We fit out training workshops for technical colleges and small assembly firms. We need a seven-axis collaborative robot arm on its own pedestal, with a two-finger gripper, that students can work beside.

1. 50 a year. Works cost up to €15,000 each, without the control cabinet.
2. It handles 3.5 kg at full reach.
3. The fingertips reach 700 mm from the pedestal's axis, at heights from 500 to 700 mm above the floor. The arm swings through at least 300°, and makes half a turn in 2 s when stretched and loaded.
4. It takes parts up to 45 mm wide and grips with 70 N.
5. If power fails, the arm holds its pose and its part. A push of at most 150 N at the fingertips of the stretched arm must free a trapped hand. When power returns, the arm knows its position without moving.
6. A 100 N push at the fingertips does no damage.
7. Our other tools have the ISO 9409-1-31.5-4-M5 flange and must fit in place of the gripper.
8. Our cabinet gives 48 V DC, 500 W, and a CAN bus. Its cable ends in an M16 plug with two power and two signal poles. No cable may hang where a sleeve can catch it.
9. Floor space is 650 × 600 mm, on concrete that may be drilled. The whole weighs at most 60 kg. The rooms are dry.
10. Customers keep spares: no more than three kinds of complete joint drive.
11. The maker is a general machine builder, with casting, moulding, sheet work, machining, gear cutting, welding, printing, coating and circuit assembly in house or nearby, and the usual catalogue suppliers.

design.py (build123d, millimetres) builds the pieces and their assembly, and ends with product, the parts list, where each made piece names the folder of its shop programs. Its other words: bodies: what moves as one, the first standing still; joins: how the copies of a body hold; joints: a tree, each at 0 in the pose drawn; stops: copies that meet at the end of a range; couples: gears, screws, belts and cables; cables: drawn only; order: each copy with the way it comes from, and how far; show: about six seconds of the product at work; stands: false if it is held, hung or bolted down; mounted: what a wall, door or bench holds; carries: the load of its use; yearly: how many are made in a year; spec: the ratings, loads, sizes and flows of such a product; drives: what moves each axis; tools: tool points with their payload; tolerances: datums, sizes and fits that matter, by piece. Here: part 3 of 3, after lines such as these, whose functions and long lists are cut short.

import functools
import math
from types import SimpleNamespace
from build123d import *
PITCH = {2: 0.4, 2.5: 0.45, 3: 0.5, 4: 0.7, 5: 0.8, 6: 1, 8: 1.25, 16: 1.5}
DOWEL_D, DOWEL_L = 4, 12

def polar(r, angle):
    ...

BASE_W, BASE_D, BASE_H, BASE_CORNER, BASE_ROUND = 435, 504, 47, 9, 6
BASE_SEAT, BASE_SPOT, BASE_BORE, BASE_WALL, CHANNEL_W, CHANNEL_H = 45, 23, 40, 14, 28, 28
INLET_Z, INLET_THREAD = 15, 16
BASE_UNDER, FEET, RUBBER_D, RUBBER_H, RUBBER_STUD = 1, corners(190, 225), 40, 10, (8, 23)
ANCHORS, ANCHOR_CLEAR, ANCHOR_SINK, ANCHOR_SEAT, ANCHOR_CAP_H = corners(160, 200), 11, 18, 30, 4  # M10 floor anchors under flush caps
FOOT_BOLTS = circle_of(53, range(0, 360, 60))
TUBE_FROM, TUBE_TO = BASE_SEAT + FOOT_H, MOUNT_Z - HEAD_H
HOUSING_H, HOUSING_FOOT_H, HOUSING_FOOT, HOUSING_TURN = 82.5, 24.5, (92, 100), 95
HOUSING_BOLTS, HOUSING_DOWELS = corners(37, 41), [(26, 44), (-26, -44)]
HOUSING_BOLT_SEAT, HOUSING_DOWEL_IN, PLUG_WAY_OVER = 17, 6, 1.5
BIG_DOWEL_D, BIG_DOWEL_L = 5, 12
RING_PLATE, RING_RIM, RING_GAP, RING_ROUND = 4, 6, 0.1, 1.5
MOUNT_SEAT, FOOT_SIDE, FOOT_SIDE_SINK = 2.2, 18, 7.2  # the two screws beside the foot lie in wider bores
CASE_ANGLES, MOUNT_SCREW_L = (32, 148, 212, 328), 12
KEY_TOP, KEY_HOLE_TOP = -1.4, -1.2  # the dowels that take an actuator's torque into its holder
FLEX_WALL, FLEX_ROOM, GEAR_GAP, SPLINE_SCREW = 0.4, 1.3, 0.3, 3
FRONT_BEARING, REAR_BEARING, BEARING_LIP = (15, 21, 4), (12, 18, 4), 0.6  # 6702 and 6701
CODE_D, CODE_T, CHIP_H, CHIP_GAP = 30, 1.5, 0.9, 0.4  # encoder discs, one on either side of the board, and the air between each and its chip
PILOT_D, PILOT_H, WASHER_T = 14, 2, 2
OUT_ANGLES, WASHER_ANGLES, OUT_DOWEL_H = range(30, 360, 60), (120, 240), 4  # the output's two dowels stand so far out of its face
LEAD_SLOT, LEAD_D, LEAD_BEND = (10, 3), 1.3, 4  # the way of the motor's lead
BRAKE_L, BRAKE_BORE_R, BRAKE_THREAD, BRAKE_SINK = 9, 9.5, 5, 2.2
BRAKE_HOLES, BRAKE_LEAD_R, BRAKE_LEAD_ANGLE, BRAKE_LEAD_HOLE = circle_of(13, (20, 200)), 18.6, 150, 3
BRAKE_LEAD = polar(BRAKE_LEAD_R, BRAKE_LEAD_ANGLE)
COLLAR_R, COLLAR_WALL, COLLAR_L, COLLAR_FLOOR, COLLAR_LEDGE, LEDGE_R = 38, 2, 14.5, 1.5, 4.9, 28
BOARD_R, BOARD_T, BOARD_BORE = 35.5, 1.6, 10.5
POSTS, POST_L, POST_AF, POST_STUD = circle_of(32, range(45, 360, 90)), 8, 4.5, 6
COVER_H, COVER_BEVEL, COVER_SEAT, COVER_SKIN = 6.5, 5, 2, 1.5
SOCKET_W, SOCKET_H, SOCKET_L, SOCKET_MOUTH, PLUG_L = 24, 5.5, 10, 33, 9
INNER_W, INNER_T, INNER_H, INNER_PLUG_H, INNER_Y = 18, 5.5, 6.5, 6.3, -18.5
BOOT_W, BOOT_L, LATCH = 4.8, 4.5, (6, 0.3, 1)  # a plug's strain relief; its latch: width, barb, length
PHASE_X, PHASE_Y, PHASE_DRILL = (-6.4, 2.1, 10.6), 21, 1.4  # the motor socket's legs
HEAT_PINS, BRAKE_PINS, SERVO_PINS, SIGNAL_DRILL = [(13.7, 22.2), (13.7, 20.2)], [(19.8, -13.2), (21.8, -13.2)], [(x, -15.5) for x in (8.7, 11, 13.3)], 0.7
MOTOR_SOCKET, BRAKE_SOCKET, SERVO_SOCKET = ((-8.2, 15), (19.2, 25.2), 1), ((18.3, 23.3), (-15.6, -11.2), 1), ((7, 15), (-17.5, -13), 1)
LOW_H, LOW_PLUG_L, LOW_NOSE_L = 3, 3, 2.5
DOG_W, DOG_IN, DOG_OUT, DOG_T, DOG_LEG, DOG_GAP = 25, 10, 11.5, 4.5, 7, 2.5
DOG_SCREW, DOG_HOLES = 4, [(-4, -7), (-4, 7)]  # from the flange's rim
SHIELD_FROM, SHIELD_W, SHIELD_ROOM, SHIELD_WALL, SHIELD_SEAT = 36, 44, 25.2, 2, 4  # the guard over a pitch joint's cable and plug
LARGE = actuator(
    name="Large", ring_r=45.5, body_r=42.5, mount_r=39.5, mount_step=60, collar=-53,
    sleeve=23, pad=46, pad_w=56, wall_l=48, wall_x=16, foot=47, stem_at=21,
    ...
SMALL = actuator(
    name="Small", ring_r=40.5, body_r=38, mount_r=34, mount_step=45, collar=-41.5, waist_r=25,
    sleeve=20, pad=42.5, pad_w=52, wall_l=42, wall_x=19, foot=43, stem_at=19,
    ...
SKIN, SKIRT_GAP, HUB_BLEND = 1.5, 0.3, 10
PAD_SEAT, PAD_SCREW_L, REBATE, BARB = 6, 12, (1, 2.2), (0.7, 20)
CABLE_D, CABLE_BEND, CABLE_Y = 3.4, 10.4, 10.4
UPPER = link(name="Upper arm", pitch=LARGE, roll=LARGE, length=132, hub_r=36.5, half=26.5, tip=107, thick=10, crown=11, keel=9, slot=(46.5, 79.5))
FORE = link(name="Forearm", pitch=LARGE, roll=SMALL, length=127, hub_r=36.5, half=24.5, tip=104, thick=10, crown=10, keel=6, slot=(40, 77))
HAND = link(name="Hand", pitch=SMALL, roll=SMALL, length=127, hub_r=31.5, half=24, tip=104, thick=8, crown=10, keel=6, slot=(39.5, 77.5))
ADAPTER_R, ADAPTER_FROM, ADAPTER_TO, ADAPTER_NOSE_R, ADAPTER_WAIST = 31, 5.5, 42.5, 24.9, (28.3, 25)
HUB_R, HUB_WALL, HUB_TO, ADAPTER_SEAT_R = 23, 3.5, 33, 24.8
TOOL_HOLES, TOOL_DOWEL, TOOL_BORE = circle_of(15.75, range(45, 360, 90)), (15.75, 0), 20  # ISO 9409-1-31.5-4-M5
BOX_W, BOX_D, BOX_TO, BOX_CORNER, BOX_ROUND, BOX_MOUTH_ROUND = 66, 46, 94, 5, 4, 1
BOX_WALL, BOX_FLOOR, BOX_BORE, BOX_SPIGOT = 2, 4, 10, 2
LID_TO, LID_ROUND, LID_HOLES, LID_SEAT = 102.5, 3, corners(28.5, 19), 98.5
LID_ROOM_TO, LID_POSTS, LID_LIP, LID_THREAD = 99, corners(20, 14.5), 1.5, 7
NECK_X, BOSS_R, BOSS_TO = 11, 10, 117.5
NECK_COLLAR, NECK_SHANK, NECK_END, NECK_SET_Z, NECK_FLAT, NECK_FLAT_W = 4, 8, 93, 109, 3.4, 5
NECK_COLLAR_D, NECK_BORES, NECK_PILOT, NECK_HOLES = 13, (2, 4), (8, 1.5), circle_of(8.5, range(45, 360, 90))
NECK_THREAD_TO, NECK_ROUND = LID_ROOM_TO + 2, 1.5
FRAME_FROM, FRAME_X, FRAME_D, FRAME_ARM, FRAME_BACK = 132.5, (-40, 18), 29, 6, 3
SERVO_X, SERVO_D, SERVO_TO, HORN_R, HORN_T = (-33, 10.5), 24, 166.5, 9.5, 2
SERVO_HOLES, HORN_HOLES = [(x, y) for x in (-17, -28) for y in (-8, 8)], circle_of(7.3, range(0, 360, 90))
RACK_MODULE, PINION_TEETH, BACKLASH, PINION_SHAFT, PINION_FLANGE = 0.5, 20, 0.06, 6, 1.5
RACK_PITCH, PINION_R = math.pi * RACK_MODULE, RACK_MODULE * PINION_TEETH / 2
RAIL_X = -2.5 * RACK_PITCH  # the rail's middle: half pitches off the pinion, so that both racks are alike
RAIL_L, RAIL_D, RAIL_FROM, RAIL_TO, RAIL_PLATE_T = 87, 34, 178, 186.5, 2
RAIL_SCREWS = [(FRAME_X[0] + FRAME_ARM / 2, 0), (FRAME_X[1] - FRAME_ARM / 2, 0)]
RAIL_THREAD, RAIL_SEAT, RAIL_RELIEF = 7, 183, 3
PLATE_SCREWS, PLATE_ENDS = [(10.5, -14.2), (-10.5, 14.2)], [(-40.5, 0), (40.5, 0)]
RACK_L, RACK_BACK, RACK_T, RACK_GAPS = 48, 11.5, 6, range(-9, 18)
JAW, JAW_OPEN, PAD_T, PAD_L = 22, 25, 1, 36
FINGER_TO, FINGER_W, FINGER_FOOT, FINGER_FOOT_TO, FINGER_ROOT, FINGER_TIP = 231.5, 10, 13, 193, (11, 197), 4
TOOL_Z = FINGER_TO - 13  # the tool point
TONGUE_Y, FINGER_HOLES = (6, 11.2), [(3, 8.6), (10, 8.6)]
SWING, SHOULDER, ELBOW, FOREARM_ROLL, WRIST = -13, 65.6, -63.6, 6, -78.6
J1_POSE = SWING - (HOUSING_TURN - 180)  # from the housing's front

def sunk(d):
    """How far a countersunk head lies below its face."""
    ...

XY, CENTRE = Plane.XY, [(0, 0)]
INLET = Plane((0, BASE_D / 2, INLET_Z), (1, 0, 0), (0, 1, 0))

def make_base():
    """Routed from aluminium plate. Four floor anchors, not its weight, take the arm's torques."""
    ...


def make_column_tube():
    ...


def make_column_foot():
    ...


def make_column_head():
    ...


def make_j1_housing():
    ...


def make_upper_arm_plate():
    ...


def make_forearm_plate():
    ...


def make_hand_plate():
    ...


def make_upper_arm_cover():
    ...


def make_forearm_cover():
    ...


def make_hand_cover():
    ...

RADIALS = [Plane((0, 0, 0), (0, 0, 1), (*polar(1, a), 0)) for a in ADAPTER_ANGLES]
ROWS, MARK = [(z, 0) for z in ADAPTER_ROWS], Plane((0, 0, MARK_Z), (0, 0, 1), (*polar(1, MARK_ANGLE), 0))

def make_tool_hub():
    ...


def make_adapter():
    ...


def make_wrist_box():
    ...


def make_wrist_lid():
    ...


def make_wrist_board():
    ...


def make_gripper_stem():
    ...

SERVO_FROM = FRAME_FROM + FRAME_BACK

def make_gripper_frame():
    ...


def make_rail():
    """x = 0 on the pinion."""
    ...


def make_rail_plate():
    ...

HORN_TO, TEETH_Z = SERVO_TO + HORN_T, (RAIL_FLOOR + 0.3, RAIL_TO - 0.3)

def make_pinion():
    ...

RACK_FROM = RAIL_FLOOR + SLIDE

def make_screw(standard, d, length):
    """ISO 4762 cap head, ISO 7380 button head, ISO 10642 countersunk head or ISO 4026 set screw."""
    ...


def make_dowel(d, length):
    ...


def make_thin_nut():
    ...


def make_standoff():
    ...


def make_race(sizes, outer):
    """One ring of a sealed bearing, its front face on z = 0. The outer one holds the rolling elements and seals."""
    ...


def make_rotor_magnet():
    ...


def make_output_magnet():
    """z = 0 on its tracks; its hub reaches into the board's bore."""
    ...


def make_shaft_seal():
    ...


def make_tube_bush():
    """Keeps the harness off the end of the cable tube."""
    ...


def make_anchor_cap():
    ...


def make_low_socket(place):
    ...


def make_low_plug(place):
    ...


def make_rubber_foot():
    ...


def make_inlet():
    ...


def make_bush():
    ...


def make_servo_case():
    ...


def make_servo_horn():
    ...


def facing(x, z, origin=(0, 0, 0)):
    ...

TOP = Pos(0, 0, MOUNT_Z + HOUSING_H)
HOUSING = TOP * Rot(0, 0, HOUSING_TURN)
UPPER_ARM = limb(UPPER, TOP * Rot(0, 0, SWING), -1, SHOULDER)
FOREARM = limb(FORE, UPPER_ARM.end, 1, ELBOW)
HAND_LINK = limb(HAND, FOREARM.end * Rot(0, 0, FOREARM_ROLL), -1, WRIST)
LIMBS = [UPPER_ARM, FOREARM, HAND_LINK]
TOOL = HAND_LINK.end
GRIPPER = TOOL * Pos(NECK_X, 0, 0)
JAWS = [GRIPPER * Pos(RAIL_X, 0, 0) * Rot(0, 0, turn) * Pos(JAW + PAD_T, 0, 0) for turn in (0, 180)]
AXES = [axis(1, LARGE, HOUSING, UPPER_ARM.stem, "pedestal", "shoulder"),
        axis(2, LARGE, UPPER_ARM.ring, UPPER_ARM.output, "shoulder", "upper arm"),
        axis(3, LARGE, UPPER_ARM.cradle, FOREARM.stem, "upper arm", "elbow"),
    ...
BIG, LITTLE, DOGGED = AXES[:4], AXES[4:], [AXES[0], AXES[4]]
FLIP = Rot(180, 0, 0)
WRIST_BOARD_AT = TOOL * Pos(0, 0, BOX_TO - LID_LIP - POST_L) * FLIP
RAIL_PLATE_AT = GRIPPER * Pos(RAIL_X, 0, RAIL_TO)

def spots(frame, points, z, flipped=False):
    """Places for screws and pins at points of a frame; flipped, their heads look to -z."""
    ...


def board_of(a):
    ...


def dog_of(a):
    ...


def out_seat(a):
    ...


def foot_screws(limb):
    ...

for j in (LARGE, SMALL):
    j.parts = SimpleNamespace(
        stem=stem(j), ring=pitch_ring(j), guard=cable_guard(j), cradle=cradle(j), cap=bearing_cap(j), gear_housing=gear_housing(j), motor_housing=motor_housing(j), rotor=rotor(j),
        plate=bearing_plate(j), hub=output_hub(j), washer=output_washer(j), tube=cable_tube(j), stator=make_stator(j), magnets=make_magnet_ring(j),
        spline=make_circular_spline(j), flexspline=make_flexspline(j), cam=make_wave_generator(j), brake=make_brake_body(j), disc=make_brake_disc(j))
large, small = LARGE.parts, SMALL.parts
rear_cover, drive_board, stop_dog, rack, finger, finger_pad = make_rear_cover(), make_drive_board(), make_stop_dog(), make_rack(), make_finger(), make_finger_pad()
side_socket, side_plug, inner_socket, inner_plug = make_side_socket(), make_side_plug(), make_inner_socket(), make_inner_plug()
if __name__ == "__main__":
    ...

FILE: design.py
    motor_socket, motor_plug, brake_socket, brake_plug = (make(place) for place in (MOTOR_SOCKET, BRAKE_SOCKET) for make in (make_low_socket, make_low_plug))
    rotor_magnet, output_magnet, shaft_seal, tube_bush = make_rotor_magnet(), make_output_magnet(), make_shaft_seal(), make_tube_bush()
    inner_places = [*[board_of(a) * Pos(0, INNER_Y, BOARD_T) for a in AXES], WRIST_BOARD_AT * Pos(0, 0, BOARD_T)]
    assembly = Compound(children=[
        Location() * make_base(),  # Base-1
        INLET.location * make_inlet(),  # Inlet-1
        *[p * make_rubber_foot() for p in spots(Location(), FEET, 0)],  # Rubber foot
        *[p * make_anchor_cap() for p in spots(Location(), ANCHORS, BASE_H)],  # Anchor cap
        Pos(0, 0, BASE_SEAT) * make_column_foot(),  # Column foot-1
        Pos(0, 0, TUBE_FROM) * make_column_tube(),  # Column tube-1
        HOUSING * Pos(0, 0, -HOUSING_H) * make_column_head(),  # Column head-1
        *[p * make_screw(4762, 8, 40) for p in spots(Location(), FOOT_BOLTS, BASE_SPOT, True)],  # Column screw
        HOUSING * make_j1_housing(),  # J1 housing-1
        *[p * make_screw(4762, 6, 30) for p in spots(HOUSING, HOUSING_BOLTS, HOUSING_BOLT_SEAT - HOUSING_H)],  # Housing screw
        *[p * make_dowel(BIG_DOWEL_D, BIG_DOWEL_L) for p in spots(HOUSING, HOUSING_DOWELS, -HOUSING_H - 7) + spots(TOOL, [TOOL_DOWEL], ADAPTER_TO - 8)],  # Big dowel

        *[limb.stem * large.stem for limb in LIMBS[:2]],  # Large stem
        HAND_LINK.stem * small.stem,  # Small stem-1
        *[limb.ring * large.ring for limb in LIMBS[:2]],  # Large ring
        HAND_LINK.ring * small.ring,  # Small ring-1
        *[limb.ring * large.guard for limb in LIMBS[:2]],  # Large cable guard
        HAND_LINK.ring * small.guard,  # Small cable guard-1
        *[p * make_screw(4762, 2.5, 8) for limb in LIMBS for p in spots(limb.ring, limb.k.pitch.guard_holes, -2 * limb.k.pitch.stem_at - SHIELD_SEAT, True)],  # Guard screw
        *[p * make_screw(7380, *LARGE.foot_screw) for limb in LIMBS[:2] for p in foot_screws(limb)],  # Large foot screw
        *[p * make_screw(7380, *SMALL.foot_screw) for p in foot_screws(HAND_LINK)],  # Small foot screw
        UPPER_ARM.cradle * large.cradle,  # Large cradle-1
        *[limb.cradle * small.cradle for limb in LIMBS[1:]],  # Small cradle
        UPPER_ARM.plate * make_upper_arm_plate(),  # Upper arm plate-1
        FOREARM.plate * make_forearm_plate(),  # Forearm plate-1
        HAND_LINK.plate * make_hand_plate(),  # Hand plate-1
        UPPER_ARM.plate * make_upper_arm_cover(),  # Upper arm cover-1
        FOREARM.plate * make_forearm_cover(),  # Forearm cover-1
        HAND_LINK.plate * make_hand_cover(),  # Hand cover-1
        *[p * make_screw(4762, 4, PAD_SCREW_L) for limb in LIMBS for p in spots(limb.plate, limb.k.pad_holes, PAD_SEAT)],  # Cradle screw
        *[p * make_dowel(BIG_DOWEL_D, BIG_DOWEL_L) for limb in LIMBS for p in spots(limb.plate, limb.k.pad_dowels, -BIG_DOWEL_L / 2)],  # Cradle dowel
        *[limb.plate * Pos(*limb.k.tip_hole, limb.k.thick + SKIN) * make_screw(7380, 4, 8) for limb in LIMBS],  # Tip screw
        *[dog_of(a) * stop_dog for a in DOGGED],  # Stop dog
        *[p * make_screw(10642, DOG_SCREW, 10) for a in DOGGED for p in spots(dog_of(a), DOG_HOLES, DOG_T - sunk(DOG_SCREW))],  # Dog screw

        *[a.fixed * large.cap for a in BIG],  # Large bearing cap
        *[a.fixed * large.gear_housing for a in BIG],  # Large gear housing
        *[a.fixed * large.motor_housing for a in BIG],  # Large motor housing
        *[a.fixed * large.stator for a in BIG],  # Large stator
        *[a.fixed * large.magnets for a in BIG],  # Large magnet ring
        *[a.fixed * large.rotor for a in BIG],  # Large rotor
        *[a.fixed * large.plate for a in BIG],  # Large bearing plate
        *[a.fixed * large.cam for a in BIG],  # Large wave generator
        *[a.fixed * large.spline for a in BIG],  # Large circular spline
        *[a.output * large.flexspline for a in BIG],  # Large flexspline
        *[a.output * large.hub for a in BIG],  # Large output hub
        *[p * make_screw(4762, SPLINE_SCREW, a.j.spline_screw_l) for a in BIG for p in spots(a.fixed, a.j.spline_holes, a.j.spline_seat)],  # Large spline screw
        *[p * make_screw(4762, *a.j.flex_screw) for a in BIG for p in spots(a.output, a.j.flex_holes, a.j.flex_seat, True)],  # Large cup screw
        *[a.fixed * Pos(0, 0, a.j.race_front) * make_race(a.j.bearing, True) for a in BIG],  # Large outer race
        *[a.output * Pos(0, 0, a.j.race_front) * make_race(a.j.bearing, False) for a in BIG],  # Large inner race
        *[a.output * Pos(0, 0, a.j.race_front) * large.washer for a in BIG],  # Large washer
        *[a.output * large.tube for a in BIG],  # Large cable tube
        *[a.fixed * large.brake for a in BIG],  # Large brake
        *[a.fixed * large.disc for a in BIG],  # Large brake disc
        *[p * make_screw(4762, *a.j.out_screw) for a in BIG for p in spots(a.output, a.j.out_holes, out_seat(a))],  # Large output screw
        *[p * make_screw(4762, 2, a.j.case_screw_l) for a in BIG for p in spots(a.fixed, a.j.case_holes, -RING_PLATE)],  # Large case screw

        *[a.fixed * small.cap for a in LITTLE],  # Small bearing cap
        *[a.fixed * small.gear_housing for a in LITTLE],  # Small gear housing
        *[a.fixed * small.motor_housing for a in LITTLE],  # Small motor housing
        *[a.fixed * small.stator for a in LITTLE],  # Small stator
        *[a.fixed * small.magnets for a in LITTLE],  # Small magnet ring
        *[a.fixed * small.rotor for a in LITTLE],  # Small rotor
        *[a.fixed * small.plate for a in LITTLE],  # Small bearing plate
        *[a.fixed * small.cam for a in LITTLE],  # Small wave generator
        *[a.fixed * small.spline for a in LITTLE],  # Small circular spline
        *[a.output * small.flexspline for a in LITTLE],  # Small flexspline
        *[a.output * small.hub for a in LITTLE],  # Small output hub
        *[p * make_screw(4762, SPLINE_SCREW, a.j.spline_screw_l) for a in LITTLE for p in spots(a.fixed, a.j.spline_holes, a.j.spline_seat)],  # Small spline screw
        *[p * make_screw(4762, *a.j.flex_screw) for a in LITTLE for p in spots(a.output, a.j.flex_holes, a.j.flex_seat, True)],  # Small cup screw
        *[a.fixed * Pos(0, 0, a.j.race_front) * make_race(a.j.bearing, True) for a in LITTLE],  # Small outer race
        *[a.output * Pos(0, 0, a.j.race_front) * make_race(a.j.bearing, False) for a in LITTLE],  # Small inner race
        *[a.output * Pos(0, 0, a.j.race_front) * small.washer for a in LITTLE],  # Small washer
        *[a.output * small.tube for a in LITTLE],  # Small cable tube
        *[a.fixed * small.brake for a in LITTLE],  # Small brake
        *[a.fixed * small.disc for a in LITTLE],  # Small brake disc
        *[p * make_screw(4762, *a.j.out_screw) for a in LITTLE for p in spots(a.output, a.j.out_holes, out_seat(a))],  # Small output screw
        *[p * make_screw(4762, 2, a.j.case_screw_l) for a in LITTLE for p in spots(a.fixed, a.j.case_holes, -RING_PLATE)],  # Small case screw

        *[a.fixed * Pos(0, 0, a.j.bearing_front) * make_race(FRONT_BEARING, True) for a in AXES],  # Front bearing outer
        *[a.fixed * Pos(0, 0, a.j.bearing_front) * make_race(FRONT_BEARING, False) for a in AXES],  # Front bearing inner
        *[a.fixed * Pos(0, 0, a.j.bulkhead) * make_race(REAR_BEARING, True) for a in AXES],  # Rear bearing outer
        *[a.fixed * Pos(0, 0, a.j.bulkhead) * make_race(REAR_BEARING, False) for a in AXES],  # Rear bearing inner
        *[a.fixed * Pos(0, 0, a.j.nose) * shaft_seal for a in AXES],  # Shaft seal
        *[a.fixed * Pos(0, 0, a.j.rotor_end + CODE_T) * rotor_magnet for a in AXES],  # Rotor magnet
        *[a.output * Pos(0, 0, a.j.code_face) * output_magnet for a in AXES],  # Output magnet
        *[p * tube_bush for a in AXES for p in (a.output * Pos(0, 0, a.j.face + PILOT_H), a.output * Pos(0, 0, a.j.tube_end) * FLIP)],  # Tube bush
        *[p * make_dowel(DOWEL_D, DOWEL_L) for a in AXES for p in spots(a.output, a.j.out_dowels, a.j.face + OUT_DOWEL_H - DOWEL_L)],  # Output dowel
        *[p * make_dowel(DOWEL_D, DOWEL_L) for a in AXES for p in spots(a.fixed, a.j.keys, KEY_TOP - DOWEL_L)],  # Mount dowel
        *[p * make_screw(10642, 2, 6) for a in AXES for p in spots(a.output, a.j.washer_holes, a.j.face - sunk(2))],  # Washer screw
        *[p * make_screw(4762, 2, 6) for a in AXES for p in spots(a.fixed, BRAKE_HOLES, a.j.floor + BRAKE_SINK, True)],  # Brake screw
        *[p * make_screw(7380, 3, MOUNT_SCREW_L) for a in AXES for p in spots(a.fixed, a.j.mount_holes, -MOUNT_SEAT)],  # Mount screw
        *[board_of(a) * drive_board for a in AXES],  # Drive board
        *[a.fixed * Pos(0, 0, a.j.board_back) * Rot(180, 0, turn) * side_socket for a in AXES for turn in (0, 180)],  # Side socket
        *[a.fixed * Pos(0, 0, a.j.board_back) * FLIP * side_plug for a in AXES],  # Side plug
        *[board_of(a) * motor_socket for a in AXES],  # Motor socket
        *[board_of(a) * motor_plug for a in AXES],  # Motor plug
        *[board_of(a) * brake_socket for a in AXES],  # Brake socket
        *[board_of(a) * brake_plug for a in AXES],  # Brake plug
        *[p * inner_socket for p in inner_places],  # Inner socket
        *[p * inner_plug for p in inner_places],  # Inner plug
        *[p * make_standoff() for p in [q for a in AXES for q in spots(a.fixed, POSTS, a.j.board_back, True)] + spots(TOOL, LID_POSTS, BOX_TO - LID_LIP, True)],  # Standoff
        *[a.fixed * Pos(0, 0, a.j.collar_end) * rear_cover for a in AXES],  # Rear cover
        *[p * make_screw(4762, 2.5, 6) for a in AXES for p in spots(a.fixed, POSTS, a.j.collar_end - COVER_SEAT, True)],  # Cover screw

        TOOL * make_tool_hub(),  # Tool hub-1
        TOOL * make_adapter(),  # Adapter-1
        *[p * make_screw(7380, 3, 5) for plane in RADIALS for p in spots(TOOL * plane.location, ROWS, ADAPTER_SEAT_R)],  # Adapter screw
        TOOL * make_wrist_box(),  # Wrist box-1
        *[p * make_screw(4762, 5, 12) for p in spots(TOOL, TOOL_HOLES, ADAPTER_TO + BOX_FLOOR)],  # Box screw
        TOOL * make_bush(),  # Cable bush-1
        TOOL * make_wrist_lid(),  # Wrist lid-1
        *[p * make_screw(4762, 2.5, 10) for p in spots(TOOL, LID_HOLES, LID_SEAT)],  # Lid screw
        WRIST_BOARD_AT * make_wrist_board(),  # Wrist board-1
        WRIST_BOARD_AT * make_low_socket(SERVO_SOCKET),  # Servo socket-1
        WRIST_BOARD_AT * make_low_plug(SERVO_SOCKET),  # Servo plug-1
        *[p * make_screw(4762, 2.5, 6) for p in spots(WRIST_BOARD_AT, LID_POSTS, BOARD_T)],  # Board screw
        GRIPPER * make_gripper_stem(),  # Gripper stem-1
        GRIPPER * Pos(0, 0, LID_ROOM_TO - 4) * make_thin_nut(),  # Stem nut-1
        GRIPPER * Pos(0, NECK_FLAT + 6, NECK_SET_Z) * Rot(-90, 0, 0) * make_screw(4026, 3, 6),  # Set screw-1
        GRIPPER * make_gripper_frame(),  # Gripper frame-1
        *[p * make_screw(10642, 2.5, 6) for p in spots(GRIPPER, NECK_HOLES, SERVO_FROM - sunk(2.5))],  # Frame screw
        GRIPPER * make_servo_case(),  # Servo-1
        GRIPPER * make_servo_horn(),  # Servo horn-1
        *[p * make_screw(10642, 2.5, 8) for p in spots(GRIPPER, SERVO_HOLES, FRAME_FROM + sunk(2.5), True)],  # Servo screw
        GRIPPER * make_pinion(),  # Pinion-1
        *[p * make_screw(4762, 2, 4) for p in spots(GRIPPER, HORN_HOLES, HORN_TO + PINION_FLANGE)],  # Horn screw
        GRIPPER * make_rail(),  # Rail-1
        *[p * make_screw(4762, 3, 10) for p in spots(GRIPPER, RAIL_SCREWS, RAIL_SEAT)],  # Rail screw
        RAIL_PLATE_AT * make_rail_plate(),  # Rail plate-1
        *[p * make_screw(4762, 2.5, 8) for p in spots(RAIL_PLATE_AT, PLATE_SCREWS, RAIL_PLATE_T)],  # Plate screw
        *[p * make_screw(10642, 2, 6) for p in spots(RAIL_PLATE_AT, PLATE_ENDS, RAIL_PLATE_T - sunk(2))],  # Plate end screw
        *[jaw * rack for jaw in JAWS],  # Rack
        *[jaw * finger for jaw in JAWS],  # Finger
        *[jaw * facing((0, 0, 1), (-1, 0, 0), (0, 0, FINGER_TO - PAD_L / 2 - 1)) * finger_pad for jaw in JAWS],  # Finger pad
        *[p * make_screw(4762, 2.5, 12) for jaw in JAWS for p in spots(jaw, FINGER_HOLES, FINGER_FOOT_TO)],  # Finger screw
    ])


# ---------------------------------------------------------------- the product
def point(frame, *p):
    return [round(v, 4) for v in (frame * Pos(*p)).position]


def way(frame, *d):
    return [round(v, 7) for v in ((frame * Pos(*d)).position - frame.position).normalized()]


def named(piece, count, first=1):
    return [f"{piece}-{n}" for n in range(first, first + count)]


def of(piece, a, each=1, among=AXES):
    """The copies of a piece that belong to one axis, or to one limb."""
    return named(piece, each, among.index(a) * each + 1)


def sized(piece, a, each=1, among=AXES):
    return of(f"{a.j.name} {piece}", a, each, [b for b in among if b.j is a.j])


def mount_screws(a):
    return named("Mount screw", len(a.j.mount_holes), 1 + sum(len(b.j.mount_holes) for b in AXES[:a.n - 1]))


def gear_screws(a):
    """Those of the circular spline, and those of the flexspline."""
    return sized("spline screw", a, len(a.j.spline_holes)), sized("cup screw", a, len(a.j.flex_holes))


def put(copies, frame, direction, travel):
    return {"put": copies, "from": way(frame, *direction), "travel": travel}


FRONT, BACK = (0, 0, 1), (0, 0, -1)


def actuator_steps(a):
    """An actuator is built on the bench from a gear half and a motor half. The leads of brake and stator are passed through the open motor housing
    before the rotor goes in; they are long enough to be plugged under the board before it is laid on its ledge.
    The output's encoder disc is slid down its tube onto a 0.4 mm setting foil that lies on the chip, and bonded there; the foil is pulled out when it has cured."""
    f, tag, (spline_screws, cup_screws), (front_bush, rear_bush) = a.fixed, f"J{a.n}", gear_screws(a), of("Tube bush", a, 2)
    fasten = [put(spline_screws, f, FRONT, 30)]
    return [
        {"group": f"{tag} output", "steps": [
            {"put": sized("output hub", a)}, put(sized("cable tube", a), f, BACK, 20), put([front_bush], f, FRONT, 10), put(sized("inner race", a) + sized("outer race", a), f, FRONT, 20),
            put(of("Output dowel", a, 2), f, FRONT, 15), put(sized("washer", a), f, FRONT, 15), put(of("Washer screw", a, 2), f, FRONT, 15)]},
        {"group": f"{tag} rotor", "steps": [{"put": sized("rotor", a)}, put(of("Shaft seal", a), f, FRONT, 10), put(sized("magnet ring", a), f, FRONT, 30)]},
        {"group": f"{tag} plate", "steps": [{"put": sized("bearing plate", a)}, put(of("Front bearing outer", a) + of("Front bearing inner", a), f, BACK, 10)]},
        {"group": f"{tag} motor", "steps": [
            {"put": sized("motor housing", a)}, put(of("Rear bearing outer", a) + of("Rear bearing inner", a), f, FRONT, 40), put(sized("brake", a) + sized("brake disc", a), f, FRONT, 35),
            put(of("Brake screw", a, 2), f, BACK, 25), put(sized("stator", a), f, FRONT, 25), put([f"@{tag} rotor"], f, FRONT, 40), put([f"@{tag} plate"], f, FRONT, 20),
            put(sized("wave generator", a), f, FRONT, 15), put(of("Rotor magnet", a), f, BACK, 20)]},
        {"group": f"{tag} board", "steps": [
            {"put": of("Drive board", a)}, put(of("Side socket", a, 2) + of("Inner socket", a), f, BACK, 10), put(of("Motor socket", a) + of("Brake socket", a), f, FRONT, 10),
            put(of("Motor plug", a), f, (0, MOTOR_SOCKET[2], 0), 5), put(of("Brake plug", a), f, (0, BRAKE_SOCKET[2], 0), 5)]},
        {"group": f"{tag} actuator", "steps": [
            {"put": sized("gear housing", a)}, put(of("Mount dowel", a, 2), f, FRONT, 10), put(sized("circular spline", a), f, BACK, 15), *(fasten if a.j is SMALL else []),
            put([f"@{tag} output"], f, FRONT, 70), put(sized("flexspline", a), f, BACK, 60), put(cup_screws, f, BACK, 30), put([f"@{tag} motor"], f, BACK, 55),
            *(fasten if a.j is LARGE else []), put(sized("bearing cap", a), f, FRONT, 15), put(sized("case screw", a, 4), f, FRONT, 25),
            put([f"@{tag} board"], f, BACK, 20), put(of("Standoff", a, 4), f, BACK, 20), put(of("Output magnet", a), f, BACK, 20), put([rear_bush], f, BACK, 15),
            put(of("Inner plug", a), f, BACK, 15), put(of("Rear cover", a), f, BACK, 15), put(of("Cover screw", a, 4), f, BACK, 15)]}]


def plug_in(a):
    return put(of("Side plug", a), a.fixed, (1, 0, 0), 30 if a.n in (3, 5, 7) else 15)


def roll_steps(a, holder):
    """A roll actuator goes into its cradle, or into the J1 housing, from behind."""
    return [*actuator_steps(a), {"group": f"J{a.n} unit", "steps": [
        {"put": [holder]}, put([f"@J{a.n} actuator"], a.fixed, BACK, 95), put(mount_screws(a), a.fixed, FRONT, 15)]}]


def limb_names(limb):
    n = LIMBS.index(limb)
    below, pitch, roll = AXES[2 * n:2 * n + 3]
    stem_axes, cradles = AXES[0:6:2], ("Large cradle-1", "Small cradle-1", "Small cradle-2")
    return SimpleNamespace(
        below=below, pitch=pitch, roll=roll, stem=sized("stem", below, among=stem_axes), ring=sized("ring", below, among=stem_axes),
        foot_screws=sized("foot screw", below, 4, stem_axes), cradle=[cradles[n]],
        guard=sized("cable guard", below, among=stem_axes), guard_screws=of("Guard screw", limb, 2, LIMBS),
        plate=[f"{limb.k.name} plate-1"], cover=[f"{limb.k.name} cover-1"],
        screws=of("Cradle screw", limb, len(limb.k.pad_holes), LIMBS), dowels=of("Cradle dowel", limb, 2, LIMBS), tip=of("Tip screw", limb, 1, LIMBS),
        dog=of("Stop dog", below, 1, DOGGED) if below in DOGGED else [], dog_screws=of("Dog screw", below, 2, DOGGED) if below in DOGGED else [])


def limb_steps(limb):
    """The plate is masked against paint under the cradle and under the screws' heads, and both faces are degreased. The six cradle screws draw the dowels home,
    and are tightened crosswise to 4 N m, with thread locker."""
    c = limb_names(limb)
    unit = roll_steps(c.roll, c.cradle[0])
    unit[-1]["steps"].insert(1, put(c.dowels, limb.plate, FRONT, 10))
    dog = [put(c.dog, dog_of(c.below), (1, 0, 0), 20), put(c.dog_screws, limb.stem, FRONT, 12)] if c.dog else []
    return [put(c.stem, limb.stem, FRONT, 15), put(sized("output screw", c.below, 6), limb.stem, FRONT, 65), *dog, put(c.ring, limb.stem, FRONT, 15),
            put(c.foot_screws, limb.stem, FRONT, 35), *actuator_steps(c.pitch), put([f"@J{c.pitch.n} actuator"], limb.ring, BACK, 55), put(mount_screws(c.pitch), limb.ring, FRONT, 15),
            plug_in(c.pitch), put(c.guard, limb.ring, BACK, 30), put(c.guard_screws, limb.ring, BACK, 30), put(c.plate, limb.plate, FRONT, 15), put(sized("output screw", c.pitch, 6), limb.plate, FRONT, 45), *unit, put([f"@J{c.roll.n} unit"], limb.plate, BACK, 15),
            put(c.screws, limb.plate, FRONT, 25), plug_in(c.roll), put(c.cover, limb.plate, FRONT, 25), put(c.tip, limb.plate, FRONT, 20)]


# Each length of harness is made and tested with its inner plug on and crimped contacts at the other end. It is threaded through the cable tube from behind before the
# rear cover goes on, and through stem or plate as that is fitted; then the contacts are clicked into the side plug, whose coloured cavities match the cores.
ORDER = [
    {"group": "column", "steps": [{"put": ["Column foot-1"]}, put(["Column tube-1"], TOP, FRONT, 25), put(["Column head-1"], TOP, FRONT, 15)]},
    {"put": ["Base-1"]}, put(named("Rubber foot", 4), TOP, BACK, 40), put(["Inlet-1"], INLET.location, FRONT, 25),
    put(["@column"], TOP, FRONT, 20), put(named("Column screw", 6), TOP, BACK, 65),
    put(named("Big dowel", 2), TOP, FRONT, 15), *roll_steps(AXES[0], "J1 housing-1"), put(["@J1 unit"], TOP, FRONT, 15), put(named("Housing screw", 4), TOP, FRONT, 40),
    plug_in(AXES[0]), put(named("Anchor cap", 4), TOP, FRONT, 10),
    *[step for limb in LIMBS for step in limb_steps(limb)],
    put(["Tool hub-1"], TOOL, FRONT, 15), put(sized("output screw", AXES[6], 6), TOOL, FRONT, 40), put(["Adapter-1"], TOOL, FRONT, 35),
    *[put(named("Adapter screw", 2, 2 * n + 1), TOOL * plane.location, FRONT, 15) for n, plane in enumerate(RADIALS)],
    {"group": "wrist box", "steps": [{"put": ["Wrist box-1"]}, put(["Big dowel-3"], TOOL, BACK, 15)]}, put(["@wrist box"], TOOL, FRONT, 15), put(named("Box screw", 4), TOOL, FRONT, 65), put(["Cable bush-1"], TOOL, FRONT, 60),
    {"group": "servo", "steps": [{"put": ["Servo-1", "Servo horn-1"]}, put(["Pinion-1"], TOOL, FRONT, 10), put(named("Horn screw", 4), TOOL, FRONT, 25)]},
    *[{"group": f"finger {n + 1}", "steps": [{"put": [f"Finger-{n + 1}"]}, put([f"Finger pad-{n + 1}"], jaw, (-1, 0, 0), 5)]} for n, jaw in enumerate(JAWS)],
    {"group": "gripper", "steps": [
        {"put": ["Gripper frame-1"]}, put(["Gripper stem-1"], TOOL, BACK, 10), put(named("Frame screw", 4), TOOL, FRONT, 55), put(["@servo"], TOOL, FRONT, 50),
        put(named("Servo screw", 4), TOOL, BACK, 15), put(["Rail-1"], TOOL, FRONT, 25), put(named("Rail screw", 2), TOOL, FRONT, 20), put(named("Rack", 2), TOOL, FRONT, 15),
        put(["Rail plate-1"], TOOL, FRONT, 10), put(named("Plate screw", 2) + named("Plate end screw", 2), TOOL, FRONT, 15), put(["@finger 1"], TOOL, FRONT, 10),
        put(["@finger 2"], TOOL, FRONT, 10), put(named("Finger screw", 4), TOOL, FRONT, 20)]},
    {"group": "wrist board", "steps": [
        {"put": ["Wrist board-1"]}, put(["Inner socket-8"], TOOL, BACK, 10), put(["Servo socket-1"], TOOL, FRONT, 10), put(["Servo plug-1"], WRIST_BOARD_AT, (0, SERVO_SOCKET[2], 0), 5)]},
    {"group": "hand tool", "steps": [
        {"put": ["Wrist lid-1"]}, put(["@gripper"], TOOL, FRONT, 35), put(["Set screw-1"], TOOL, (0, 1, 0), 15), put(["Stem nut-1"], TOOL, BACK, 15),
        put(named("Standoff", 4, 29), TOOL, BACK, 15), put(["@wrist board"], TOOL, BACK, 10), put(named("Board screw", 4), TOOL, BACK, 15), put(["Inner plug-8"], TOOL, BACK, 15)]},
    put(["@hand tool"], TOOL, FRONT, 30), put(named("Lid screw", 4), TOOL, FRONT, 18)]

BODIES = {name: [] for name in ("pedestal", "shoulder", "upper arm", "elbow", "forearm", "wrist", "hand", "tool")}
# The output's encoder disc is bonded with a weak retaining compound, and pulls off to free the board. All screws go in with medium thread locker,
# and the faces round the gear room with liquid gasket. No pilot between a wave generator and its circular spline has play; the generator is pressed on with retaining compound.
# The front rotor bearing takes the generator's thrust both ways: its outer ring is pressed against the plate's lip, and bonded there with retaining compound and activator.
# Both rings of each rotor bearing are pressed, so these bearings have the larger radial clearance C3 of ISO 5753
JOINS = [["Column foot-1", "Column tube-1", "weld"], ["Column head-1", "Column tube-1", "weld"],  # MAG, dressed flush; then both ends are faced and drilled
         ["Big dowel-1", "Column head-1", "press"], ["Big dowel-2", "Column head-1", "press"], ["Big dowel-3", "Wrist box-1", "press"],
         ["Inner socket-8", "Wrist board-1", "solder"], ["Inner plug-8", "Inner socket-8", "snap"], ["Cable bush-1", "Wrist box-1", "snap"],
         ["Servo socket-1", "Wrist board-1", "solder"], ["Servo plug-1", "Servo socket-1", "snap"], *([cap, "Base-1", "press"] for cap in named("Anchor cap", 4)),
         ["Finger pad-1", "Finger-1", "glue"], ["Finger pad-2", "Finger-2", "glue"]]

for a in AXES:
    BODIES[a.on] += [
        *(c for piece in ("bearing cap", "gear housing", "motor housing", "bearing plate", "stator", "circular spline", "outer race", "brake") for c in sized(piece, a)),
        *(c for piece in ("Front bearing outer", "Rear bearing outer", "Drive board", "Side plug", "Inner socket", "Inner plug", "Motor socket", "Motor plug", "Brake socket",
                          "Brake plug", "Rear cover") for c in of(piece, a)),
        *(c for piece in ("Standoff", "Cover screw") for c in of(piece, a, 4)), *(c for piece in ("Side socket", "Brake screw", "Mount dowel") for c in of(piece, a, 2)),
        *mount_screws(a), *gear_screws(a)[0], *sized("case screw", a, 4)]
    BODIES[a.moves] += [*(c for piece in ("output hub", "flexspline", "inner race", "washer", "cable tube") for c in sized(piece, a)), *sized("output screw", a, 6), *gear_screws(a)[1],
                        *of("Output magnet", a), *of("Output dowel", a, 2), *of("Washer screw", a, 2), *of("Tube bush", a, 2)]
    BODIES[f"J{a.n} rotor"] = [*(c for piece in ("rotor", "magnet ring", "wave generator", "brake disc") for c in sized(piece, a)),
                               *(c for piece in ("Front bearing inner", "Rear bearing inner", "Rotor magnet", "Shaft seal") for c in of(piece, a))]
    JOINS += [[*first, *second, how] for first, second, how in [
        (sized("stator", a), sized("motor housing", a), "glue"), (sized("bearing plate", a), sized("motor housing", a), "press"),
        (sized("circular spline", a), sized("gear housing", a), "press"), (sized("circular spline" if a.j is LARGE else "gear housing", a), sized("motor housing", a), "press"),
        *([(sized("bearing cap", a), sized("gear housing", a), "press")] if a.j is SMALL else []),
        (sized("magnet ring", a), sized("rotor", a), "glue"), (sized("wave generator", a), sized("rotor", a), "press"), (of("Shaft seal", a), sized("rotor", a), "press"),
        (sized("outer race", a), sized("bearing cap", a), "press"), (sized("inner race", a), sized("output hub", a), "press"),
        *((of("Front bearing outer", a), sized("bearing plate", a), how) for how in ("press", "glue")), (of("Front bearing inner", a), sized("rotor", a), "press"),
        (of("Rear bearing outer", a), sized("motor housing", a), "press"), (of("Rear bearing inner", a), sized("rotor", a), "press"),
        (sized("cable tube", a), sized("output hub", a), "press"), *(([dowel], sized("output hub", a), "press") for dowel in of("Output dowel", a, 2)),
        *(([dowel], sized("gear housing", a), "press") for dowel in of("Mount dowel", a, 2)), *(([bush], sized("cable tube", a), "press") for bush in of("Tube bush", a, 2)),
        (of("Rotor magnet", a), sized("rotor", a), "glue"), (of("Output magnet", a), sized("cable tube", a), "glue"),
        *(([socket], of("Drive board", a), "solder") for socket in of("Side socket", a, 2)), (of("Side plug", a), of("Side socket", a, 2)[:1], "snap"),
        *(join for kind in ("Inner", "Motor", "Brake") for join in ((of(f"{kind} socket", a), of("Drive board", a), "solder"), (of(f"{kind} plug", a), of(f"{kind} socket", a), "snap")))]]
for limb in LIMBS:
    c = limb_names(limb)
    BODIES[c.below.moves] += c.stem + c.ring + c.foot_screws + c.guard + c.guard_screws + c.dog + c.dog_screws
    BODIES[c.pitch.moves] += c.plate + c.cover + c.cradle + c.screws + c.dowels + c.tip
    JOINS += [[*c.cover, *c.plate, "snap"], *([dowel, *c.cradle, "press"] for dowel in c.dowels)]
BODIES["tool"] += [
    "Tool hub-1", "Adapter-1", "Big dowel-3", "Wrist box-1", "Cable bush-1", "Wrist lid-1", "Wrist board-1", "Inner socket-8", "Inner plug-8", "Gripper stem-1", "Stem nut-1", "Set screw-1",
    "Gripper frame-1", "Servo-1", "Servo socket-1", "Servo plug-1", "Rail-1", "Rail plate-1", *named("Adapter screw", 8), *named("Standoff", 4, 29),
    *(c for piece in ("Box screw", "Lid screw", "Board screw", "Frame screw", "Servo screw") for c in named(piece, 4)),
    *(c for piece in ("Rail screw", "Plate screw", "Plate end screw") for c in named(piece, 2))]
BODIES["pinion"] = ["Servo horn-1", "Pinion-1", *named("Horn screw", 4)]
for n in (1, 2):
    BODIES[f"jaw {n}"] = [f"Rack-{n}", f"Finger-{n}", f"Finger pad-{n}", *named("Finger screw", 2, 2 * n - 1)]

TRAVEL = {1: (170, J1_POSE, 120), 2: (110, SHOULDER, 120), 3: (170, 0, 150), 4: (115, ELBOW, 150), 5: (170, FOREARM_ROLL, 180), 6: (110, WRIST, 180), 7: (170, 0, 180)}
# Rated and peak: 0.52 and 1.06 N m x 160 x 0.65; 0.21 and 0.47 N m x 120 x 0.65. The reducers bear 75 and 27 N m on average, and 123 and 37 N m at starts and stops.
# At rated torque the stators lose 15 and 10 W, and a third of that when they hold the payload at full reach. The drive of J7 limits its current to what the gripper's neck bears.
TORQUE = {**dict.fromkeys((1, 2, 3, 4), (54, 110)), **dict.fromkeys((5, 6), (16, 36)), 7: (5, 10)}
MM_A_DEGREE = math.radians(PINION_R)
JOINTS, COUPLES, DRIVES = [], [], []
for a in AXES:
    name, (half, posed, speed) = f"J{a.n}", TRAVEL[a.n]
    hinge = {"type": "hinge", "on": a.on, "axis": way(a.fixed, 0, 0, -1 if a.n in (2, 6) else 1)}
    JOINTS += [{"name": name, **hinge, "moves": a.moves, "at": point(a.fixed, 0, 0, (a.j.race_front + a.j.race_back) / 2), "range": [-half - posed, half - posed]},
               {"name": f"{name} rotor", **hinge, "moves": f"{name} rotor", "at": point(a.fixed, 0, 0, a.j.disc_front)}]
    COUPLES.append({"follows": f"{name} rotor", "drive": name, "ratio": -a.j.ratio, "between": sized("wave generator", a) + sized("flexspline", a), "unit": True})
    DRIVES.append({"joint": name, "by": sized("stator", a) + sized("magnet ring", a), "rated": TORQUE[a.n][0], "peak": TORQUE[a.n][1], "speed": speed, "brake": True})
JOINTS.append({"name": "grip", "type": "hinge", "on": "tool", "moves": "pinion", "at": point(GRIPPER, 0, 0, SERVO_TO), "axis": way(TOOL, *FRONT),
               "range": [(JAW - JAW_OPEN) / MM_A_DEGREE, JAW / MM_A_DEGREE], "holds_by": ["Servo-1", "Servo horn-1"]})  # the servo's worm keeps the grip without power
DRIVES.append({"joint": "grip", "by": ["Servo-1", "Servo horn-1"], "rated": 1, "peak": 3, "speed": 270})
for n, jaw in enumerate(JAWS, 1):
    JOINTS.append({"name": f"jaw {n}", "type": "slide", "on": "tool", "moves": f"jaw {n}", "at": point(jaw, 0, FINGER_HOLES[0][1], RACK_FROM + RACK_T / 2),
                   "axis": way(jaw, 1, 0, 0), "range": [-JAW, JAW_OPEN - JAW]})
    COUPLES.append({"follows": f"jaw {n}", "drive": "grip", "ratio": -MM_A_DEGREE, "between": [f"Rack-{n}", "Pinion-1"]})


def course(body, frame, *stations):
    return [[body, point(frame, *p), way(frame, *d)] for p, d in stations]


def harness_start(a):
    """From a board's inner plug round into the cable tube, and through it."""
    z = a.j.board_back - CABLE_BEND
    return (course(a.on, a.fixed, ((0, INNER_Y + INNER_T / 2 + BOOT_L, z), (0, 1, 0)), ((0, -CABLE_BEND, z), (0, 1, 0)), ((0, 0, a.j.board_back), FRONT))
            + course(a.moves, a.output, ((0, 0, a.j.face + PILOT_H), FRONT)))


def harness_to_pitch(a):
    """Up the stem, back along the slot in the ring's foot, into the side plug."""
    j, x = a.j, a.j.foot - CABLE_D / 2 - 0.05
    return course(a.on, a.fixed, ((x + CABLE_BEND, 0, -j.stem_at), (-1, 0, 0)), ((x, 0, -j.stem_at - CABLE_BEND), BACK), ((x, 0, -2 * j.stem_at), BACK),
                  ((COLLAR_R + 2.2, 0, j.board_back - 0.25), BACK))


def harness_to_roll(limb, a):
    """Up the plate's hub, under the cover past the slot, down into the side plug."""
    k, high, r = limb.k, limb.k.thick + 2.2, CABLE_BEND
    return course(a.on, limb.plate, ((0, 0, high - r), FRONT), ((*polar(r, 18), high), (*polar(1, 18), 0)), ((k.slot[0] + 3, CABLE_Y, high), (1, 0, 0)),
                  ((k.plug_x - r, CABLE_Y, high), (1, 0, 0)), ((k.plug_x, CABLE_Y, high - r), BACK), ((k.plug_x, CABLE_Y, SOCKET_MOUTH + PLUG_L - k.roll.pad), BACK))


def around(r, angle, z):
    """A station on a circle about the axis, heading counter-clockwise."""
    return (*polar(r, angle), z), (*polar(1, angle + 90), 0)


def motor_leads(a):
    """Three phases and the thermistor's pair, in a glass-fibre sleeve as far as the channel: straight back from the coils, beside the brake and through the slot,
    then half round the channel in two layers, and from outside into the plug's wire face."""
    j, face, bend, leads = a.j, MOTOR_SOCKET[1][1] + LOW_PLUG_L, LEAD_BEND, []
    for n, pole in enumerate((*PHASE_X, HEAT_PINS[0][0])):
        start, z, r, side = 2 * n - 3, (-1, -2.4)[n % 2], (24, 22.5)[n // 2], PHASE_X[0] - 2 * bend
        over = [((side + bend, face + bend, z), (1, 0, 0))] if n else []
        leads.append(course(a.on, board_of(a), ((start, -j.lead_r, j.ledge - j.stack_back + j.winding), FRONT), ((start, -j.lead_r, z - bend), FRONT), ((start - bend, -j.lead_r, z), (-1, 0, 0)),
                            *(((*polar(r, angle), z), (*polar(1, angle - 90), 0)) for angle in (220, 160)), ((side, face, z), (0, 1, 0)), *over,
                            ((pole - bend, face + bend, z), (1, 0, 0)), ((pole, face, -LOW_H / 2), (0, -1, 0))))
    return leads


def brake_lead(a):
    j, z, (x, y, _) = a.j, a.j.ledge + LOW_H / 2, BRAKE_SOCKET
    return course(a.on, a.fixed, ((*BRAKE_LEAD, j.bulkhead), BACK), ((*BRAKE_LEAD, z + LEAD_BEND), BACK), around(BRAKE_LEAD_R + 0.5, BRAKE_LEAD_ANGLE + 13, z),
                  ((-sum(x) / 2, y[1] + LOW_PLUG_L, z), (0, -1, 0)))


def servo_lead():
    """Down the gripper's stem, and over the wrist board to its plug."""
    (x, y, _), z, bend = SERVO_SOCKET, -LOW_H / 2, 5.5
    return (course("tool", GRIPPER, ((0, 0, SERVO_FROM), BACK))
            + course("tool", WRIST_BOARD_AT, ((NECK_X, 0, z - bend), FRONT), ((NECK_X, -bend, z), (0, -1, 0)), ((sum(x) / 2, y[1] + LOW_PLUG_L, z), (0, -1, 0))))


def harness_in_box():
    """A loop of slack, so that the lid can be lifted to reach the plug."""
    r, y, top = CABLE_BEND, INNER_T / 2 + BOOT_L, BOX_TO - LID_LIP - POST_L - BOARD_T - CABLE_BEND
    foot = ADAPTER_TO + BOX_FLOOR + 1.5
    low = foot + r
    return course("tool", TOOL, ((0, 0, foot), FRONT), ((*polar(r, 195), low), (*polar(1, 195), 0)), ((-2 * r - 2.8, y, low), (0, 1, 0)), ((-r - 2.8, y + r, low), (1, 0, 0)),
                  ((r, y + r, (low + top) / 2 - 2), (1, 0, 0.4)), ((2 * r, y, top - 3.5), (0, -1, 0.3)), ((2 * r, -y, top), (0, -1, 0)), ((r, -y - r, top), (-1, 0, 0)), ((0, -y, top), (0, 1, 0)))


SOCKET_Z = LARGE.board_back - SOCKET_H
HARNESS = [course("pedestal", INLET.location, ((0, 0, -BASE_WALL), BACK)) + course("pedestal", Location(), ((0, 25, 12), (0, -1, 0)), ((0, 5, 32), FRONT), ((0, 5, 120), FRONT))
           + course("pedestal", HOUSING, ((COLLAR_R + 2.2, 0, -HOUSING_H - 60), FRONT), ((COLLAR_R + 2.2, 0, SOCKET_Z), FRONT))]
for limb in LIMBS:
    c = limb_names(limb)
    HARNESS += [harness_start(c.below) + harness_to_pitch(c.pitch), harness_start(c.pitch) + harness_to_roll(limb, c.roll)]
HARNESS.append(harness_start(AXES[6]) + harness_in_box())

ALU, HARD_ALU, STEEL, ALLOY = "aluminium 6061-T6", "aluminium 7075-T6", "mild steel S235", "alloy steel 42CrMo4"
ORANGE, POWDER_GREY, GREY = "#cf6628 paint", "#434345 paint", "#434345 anodised"


def made(name, material, finish, **more):
    return {name: {"folder": name.lower().replace(" ", "_"), "material": material, "finish": finish, **more}}


def female(d, points, start, end):
    return [{"male": False, "d": d, "pitch": PITCH[d], "from": [*p, start], "to": [*p, end]} for p in points]


def male(d, start, end):
    return [{"male": True, "d": d, "pitch": PITCH[d], "from": [0, 0, start], "to": [0, 0, end]}]


def unit(name, grams, material="steel", finish="steel", **more):
    return {"bought": name, "grams": grams, "material": material, "finish": finish, **more}


def joint_pieces(j, motor, holding, grams):
    n = j.name
    motor = f"frameless brushless motor 48 V, stator {2 * j.stator_r:g} x {j.stack}, {motor} N m, with thermistor"
    gears = f"strain wave reducer {j.ratio}:1, short cup component set, size {j.gear_size}, {2 * j.spline_r:g} x {j.cup_l + j.spline_t:g}"
    bearing = "crossed roller bearing, sealed, {} x {} x {}".format(*j.bearing)
    spring_brake = f"spring-applied friction brake 24 V 6 W, {holding} N m, {2 * j.brake_r:g} x {BRAKE_L}"
    tapped = {"threads": female(SPLINE_SCREW, j.spline_holes, j.spline_front, j.spline_back)} if j is SMALL else {}
    return {
        **made(f"{n} stem", HARD_ALU, GREY), **made(f"{n} ring", ALU, GREY), **made(f"{n} cable guard", "PA12", "#434345 plastic"), **made(f"{n} cradle", ALU, GREY), **made(f"{n} bearing cap", HARD_ALU, GREY),
        **made(f"{n} gear housing", HARD_ALU, GREY), **made(f"{n} motor housing", ALU, GREY), **made(f"{n} rotor", HARD_ALU, "aluminium"),
        **made(f"{n} bearing plate", HARD_ALU, "aluminium"), **made(f"{n} output hub", HARD_ALU, "aluminium"),
        **made(f"{n} washer", ALU, "aluminium"), **made(f"{n} cable tube", "stainless steel 304", "stainless steel"),
        f"{n} stator": unit(motor, grams[0], finish="copper"), f"{n} magnet ring": unit(motor, grams[1], finish="blackened steel"),
        f"{n} circular spline": unit(gears, grams[2], **tapped), f"{n} flexspline": unit(gears, grams[3]), f"{n} wave generator": unit(gears, grams[4]),
        f"{n} outer race": unit(bearing, grams[5]), f"{n} inner race": unit(bearing, grams[6]),
        f"{n} brake": unit(spring_brake, grams[7], finish="zinc steel", threads=female(2, BRAKE_HOLES, j.bulkhead, j.bulkhead + BRAKE_THREAD)), f"{n} brake disc": unit(spring_brake, grams[8]),
        f"{n} spline screw": {"bought": f"ISO4762 M{SPLINE_SCREW}x{j.spline_screw_l}", "finish": "blackened steel"},
        f"{n} cup screw": {"bought": "ISO4762 M{}x{}".format(*j.flex_screw), "finish": "blackened steel"},
        f"{n} output screw": {"bought": "ISO4762 M{}x{}".format(*j.out_screw), "finish": "blackened steel"},
        f"{n} case screw": {"bought": f"ISO4762 M2x{j.case_screw_l}", "finish": "blackened steel"},
        f"{n} foot screw": {"bought": "ISO7380 M{}x{}".format(*j.foot_screw), "finish": "blackened steel"}}


# Cap screws are of class 12.9, button and countersunk ones 10.9.
SCREWS = {"Column screw": "ISO4762 M8x40", "Housing screw": "ISO4762 M6x30", "Cradle screw": f"ISO4762 M4x{PAD_SCREW_L}", "Dog screw": "ISO10642 M4x10", "Washer screw": "ISO10642 M2x6",
          "Brake screw": "ISO4762 M2x6", "Mount screw": f"ISO7380 M3x{MOUNT_SCREW_L}", "Cover screw": "ISO4762 M2.5x6", "Guard screw": "ISO4762 M2.5x8", "Adapter screw": "ISO7380 M3x5",
          "Box screw": "ISO4762 M5x12", "Lid screw": "ISO4762 M2.5x10", "Board screw": "ISO4762 M2.5x6", "Stem nut": "ISO4035 M8", "Set screw": "ISO4026 M3x6",
          "Frame screw": "ISO10642 M2.5x6", "Servo screw": "ISO10642 M2.5x8", "Horn screw": "ISO4762 M2x4", "Rail screw": "ISO4762 M3x10", "Plate screw": "ISO4762 M2.5x8",
          "Plate end screw": "ISO10642 M2x6", "Finger screw": "ISO4762 M2.5x12"}
SERVO = "serial bus servo with a self-locking worm stage, 12 V 1.5 A, 1 N m rated, 3 N m stall, 360 degrees"

product = {
    "name": "Seven-axis collaborative arm on a pedestal",
    "yearly": 50,
    "pieces": {
        **made("Base", ALU, ORANGE), **made("Column foot", STEEL, POWDER_GREY), **made("Column tube", STEEL, POWDER_GREY), **made("Column head", STEEL, POWDER_GREY),
        **made("J1 housing", ALU, GREY), **made("Stop dog", HARD_ALU, GREY), **made("Rear cover", ALU, GREY),
        **{name: piece for k in (UPPER, FORE, HAND) for name, piece in {**made(f"{k.name} plate", HARD_ALU, ORANGE), **made(f"{k.name} cover", "PA12", ORANGE)}.items()},
        **joint_pieces(LARGE, 0.52, 0.4, (140, 36, 130, 32, 98, 46, 32, 76, 10)), **joint_pieces(SMALL, 0.21, 0.18, (62, 15, 50, 13, 36, 38, 26, 46, 7)),
        **made("Drive board", "FR4", "green"), **made("Wrist board", "FR4", "green"),
        **made("Tool hub", ALU, GREY), **made("Adapter", ALU, GREY), **made("Wrist box", ALU, GREY), **made("Wrist lid", ALU, GREY),
        **made("Gripper stem", ALLOY, "blackened steel", threads=male(NECK_SHANK, NECK_END, NECK_THREAD_TO)),
        **made("Gripper frame", ALU, GREY), **made("Rail", ALU, GREY), **made("Rail plate", ALU, GREY), **made("Finger", HARD_ALU, GREY),
        **made("Pinion", ALLOY, "blackened steel"), **made("Rack", ALLOY, "blackened steel"), **made("Finger pad", "rubber NBR", "#38383a rubber"),
        **{f"Front bearing {ring}": unit("ball bearing 6702-2RS C3, 15 x 21 x 4", 1.8) for ring in ("outer", "inner")},
        **{f"Rear bearing {ring}": unit("ball bearing 6701-2RS C3, 12 x 18 x 4", 1.5) for ring in ("outer", "inner")},
        "Shaft seal": unit("shaft seal 8 x 12 x 3", 0.4, "rubber NBR", "black rubber"),
        "Tube bush": unit("flanged plastic bush 5 x 6 x 5", 0.1, "acetal (POM)", "black plastic"),
        "Rotor magnet": unit("magnetic nonius encoder disc, 32 pole pairs, 30 x 11 x 1.5", 5, finish="blackened steel"),
        "Output magnet": unit("magnetic nonius encoder disc with hub, 32 pole pairs, 30 x 8 x 3.5", 6, finish="blackened steel"),
        "Side socket": unit("bus socket, right-angle, 2 power and 2 signal poles, 60 V 15 A", 2, "PA6", "#5a5a5c plastic"),
        "Side plug": unit("bus plug, keyed, latching, with sleeve clamp, 2 power and 2 signal poles, 60 V 15 A", 2.5, "PA6", "black plastic"),
        "Inner socket": unit("bus socket, upright, 2 power and 2 signal poles, 60 V 15 A", 1.2, "PA6", "black plastic"),
        "Inner plug": unit("low bus plug, keyed, latching, with strain relief boot, 2 power and 2 signal poles, 60 V 15 A", 1.5, "PA6", "black plastic"),
        **{f"{kind} {half}": unit(f"low wire-to-board {half}, keyed, latching, {poles}", grams, "PA6", "white plastic") for half in ("socket", "plug")
           for kind, poles, grams in (("Motor", "3 power and 2 signal poles, 60 V 10 A", 0.8), ("Brake", "2 poles, 60 V 2 A", 0.1), ("Servo", "3 poles, 60 V 3 A", 0.2))},
        "Anchor cap": unit("push-in rubber cap for an 18 mm counterbore", 0.6, "rubber EPDM", "#cf6628 rubber"),
        "Inlet": unit("panel connector M16, 2 power and 2 signal poles, 60 V 15 A", 22, "brass", "nickel", threads=male(INLET_THREAD, 0, -BASE_WALL)),
        "Rubber foot": unit("rubber buffer 40 x 10 with stud M8 x 23", 35, "rubber", "black rubber", threads=male(RUBBER_STUD[0], RUBBER_H, RUBBER_H + RUBBER_STUD[1])),
        "Cable bush": unit("grommet, push-in cable bush for a 10 mm hole", 0.5, "rubber", "black rubber"),
        "Standoff": unit("hexagon standoff M2.5 x 8, male and female", 1, "brass", "nickel", threads=male(2.5, 0, -POST_STUD) + female(2.5, CENTRE, POST_L, 2)),
        "Servo": unit(SERVO, 58, "PA6-GF30", "#434345 plastic", threads=female(2.5, SERVO_HOLES, SERVO_FROM, SERVO_FROM + 6)),
        "Servo horn": unit(SERVO, 4, "aluminium", "#2c2c2e paint", threads=female(2, HORN_HOLES, HORN_TO, SERVO_TO - 1.5)),
        "Big dowel": {"bought": "ISO2338 5x12"},
        "Cradle dowel": {"bought": "ISO2338 5x12"}, "Mount dowel": {"bought": "ISO2338 4x12"},
        "Output dowel": {"bought": "ISO2338 4x12"}, "Tip screw": {"bought": "ISO7380 M4x8", "finish": "stainless steel"},
        **{name: {"bought": size, "finish": "blackened steel"} for name, size in SCREWS.items()}},
    "bodies": BODIES,
    "joins": JOINS,
    "joints": JOINTS,
    "couples": COUPLES,
    "drives": DRIVES,
    # The ranges of the arm are the controller's, which compares each joint's two encoders; without power the brakes hold. No lug stands in the way of a dog.
    "stops": [*({"joint": f"jaw {n}", "at": JAW_OPEN - JAW, "between": [f"Finger-{n}", "Rail plate-1"]} for n in (1, 2)),
              *({"joint": f"jaw {n}", "at": -JAW, "between": [f"Finger pad-{n}", f"Finger pad-{3 - n}"]} for n in (1, 2))],
    # The flat pads hold 1 N m of twist about the line of the grip: with level fingers, the full payload's centre lies within 25 mm of the pads' middle.
    "tools": [{"on": "Rail-1", "at": point(GRIPPER, RAIL_X, 0, TOOL_Z), "payload_kg": 3.5}],
    # 48 V DC, 15 A peak, the arm's only supply: from the cabinet, which has the 15 A breaker, the soft start and the braking resistor, through the inlet.
    #   The two-channel stop button slows the arm and opens two monitored contactors in series, whose break contacts put the 5 ohm resistor across the dead rail:
    #   in 15 ms bridges, brakes and gripper have no power, whatever a controller or transistor does. All seven brakes close, and the servo's worm keeps its grip.
    #   The output encoders are absolute, so nothing is lost with the power.
    #   The rail runs with the CAN pair in one four-core harness (2 x 18 AWG ETFE, 2 x 26 AWG twisted): inlet, J1 ... J7, wrist board, where 120 ohms end the bus.
    #   The cores lie loose in a thin sleeve, so that they twist with the joints; drawn as one round cable
    # On each drive board: the rail to the bridge, which feeds the motor (5 A rated, 10 A peak) and reads its thermistor through the motor plug and lead (3 x 20 AWG,
    #   2 x 28 AWG). Three 47 uF hybrid capacitors bear 4 A of ripple, against 2.3 A at rated torque; each phase has a four-terminal shunt and its own amplifier.
    #   The rail chopped to 24 V, 0.25 A, and to half that once it is open, to the brake through its plug and twin lead and two switches in series: one is the
    #   controller's, which reads the coil back, the other opens by itself with the 12 V. 12 V for the gate drivers, shut off under 34 V on the rail;
    #   5 V, 0.12 A, for the two encoder chips, which need no cable; 3.3 V for controller, amplifiers and CAN. The discs' 1.28 mm poles don't reach through the board.
    # On the wrist board: the rail to 12 V, 1.5 A, with one data wire to the gripper's servo through the servo plug and the three-core lead in the gripper stem.
    "cables": [*({"d": CABLE_D, "finish": "black rubber", "through": run} for run in HARNESS),
               *({"d": LEAD_D, "finish": "#b5651d plastic", "through": lead} for a in AXES for lead in motor_leads(a)),
               *({"d": 1, "finish": "red plastic", "through": brake_lead(a)} for a in AXES),
               {"d": 1.7, "finish": "black rubber", "through": servo_lead()}],
    # Each plate and its cradle are a marked pair. Before they are coated they are screwed together in a jig that holds both by their pilot bores,
    # and the dowel holes are drilled and reamed through both; the plate's are then opened to size.
    "tolerances": {"together": [[f"{k.name} plate", f"{k.roll.name} cradle"] for k in (UPPER, FORE, HAND)]},
    "order": ORDER,
    "show": [{"move": {"J1": -20, "J2": -20, "J4": 115, "J6": 150, "grip": -34}, "seconds": 2},
             {"move": {"grip": 130}, "seconds": 0.6},
             {"move": {"J1": -195, "J2": -40, "J3": 30, "J4": 105, "J5": -35, "J6": 135, "J7": 90}, "seconds": 2},
             {"move": {"J2": -15, "J3": 0, "J4": 112, "J5": 0, "J6": 148, "J7": -90}, "seconds": 1.2},
             {"move": {"grip": -34}, "seconds": 0.6},
             {"move": {"J1": 0, "J2": 0, "J4": 0, "J6": 0, "J7": 0, "grip": 0}, "seconds": 2}],
    "stands": False, "mounted": ["Base-1"],
    "carries": [{"on": ["Finger-1", "Finger-2"], "newtons": 35}],
    "spec": {"grams": 50000,
             "volts": 48, "watts": 500,
             "work": [{"drive": "grip", "by": "motor", "out": "jaw 1", "travel": JAW_OPEN, "newtons": 70, "rated": 1000}]},
}
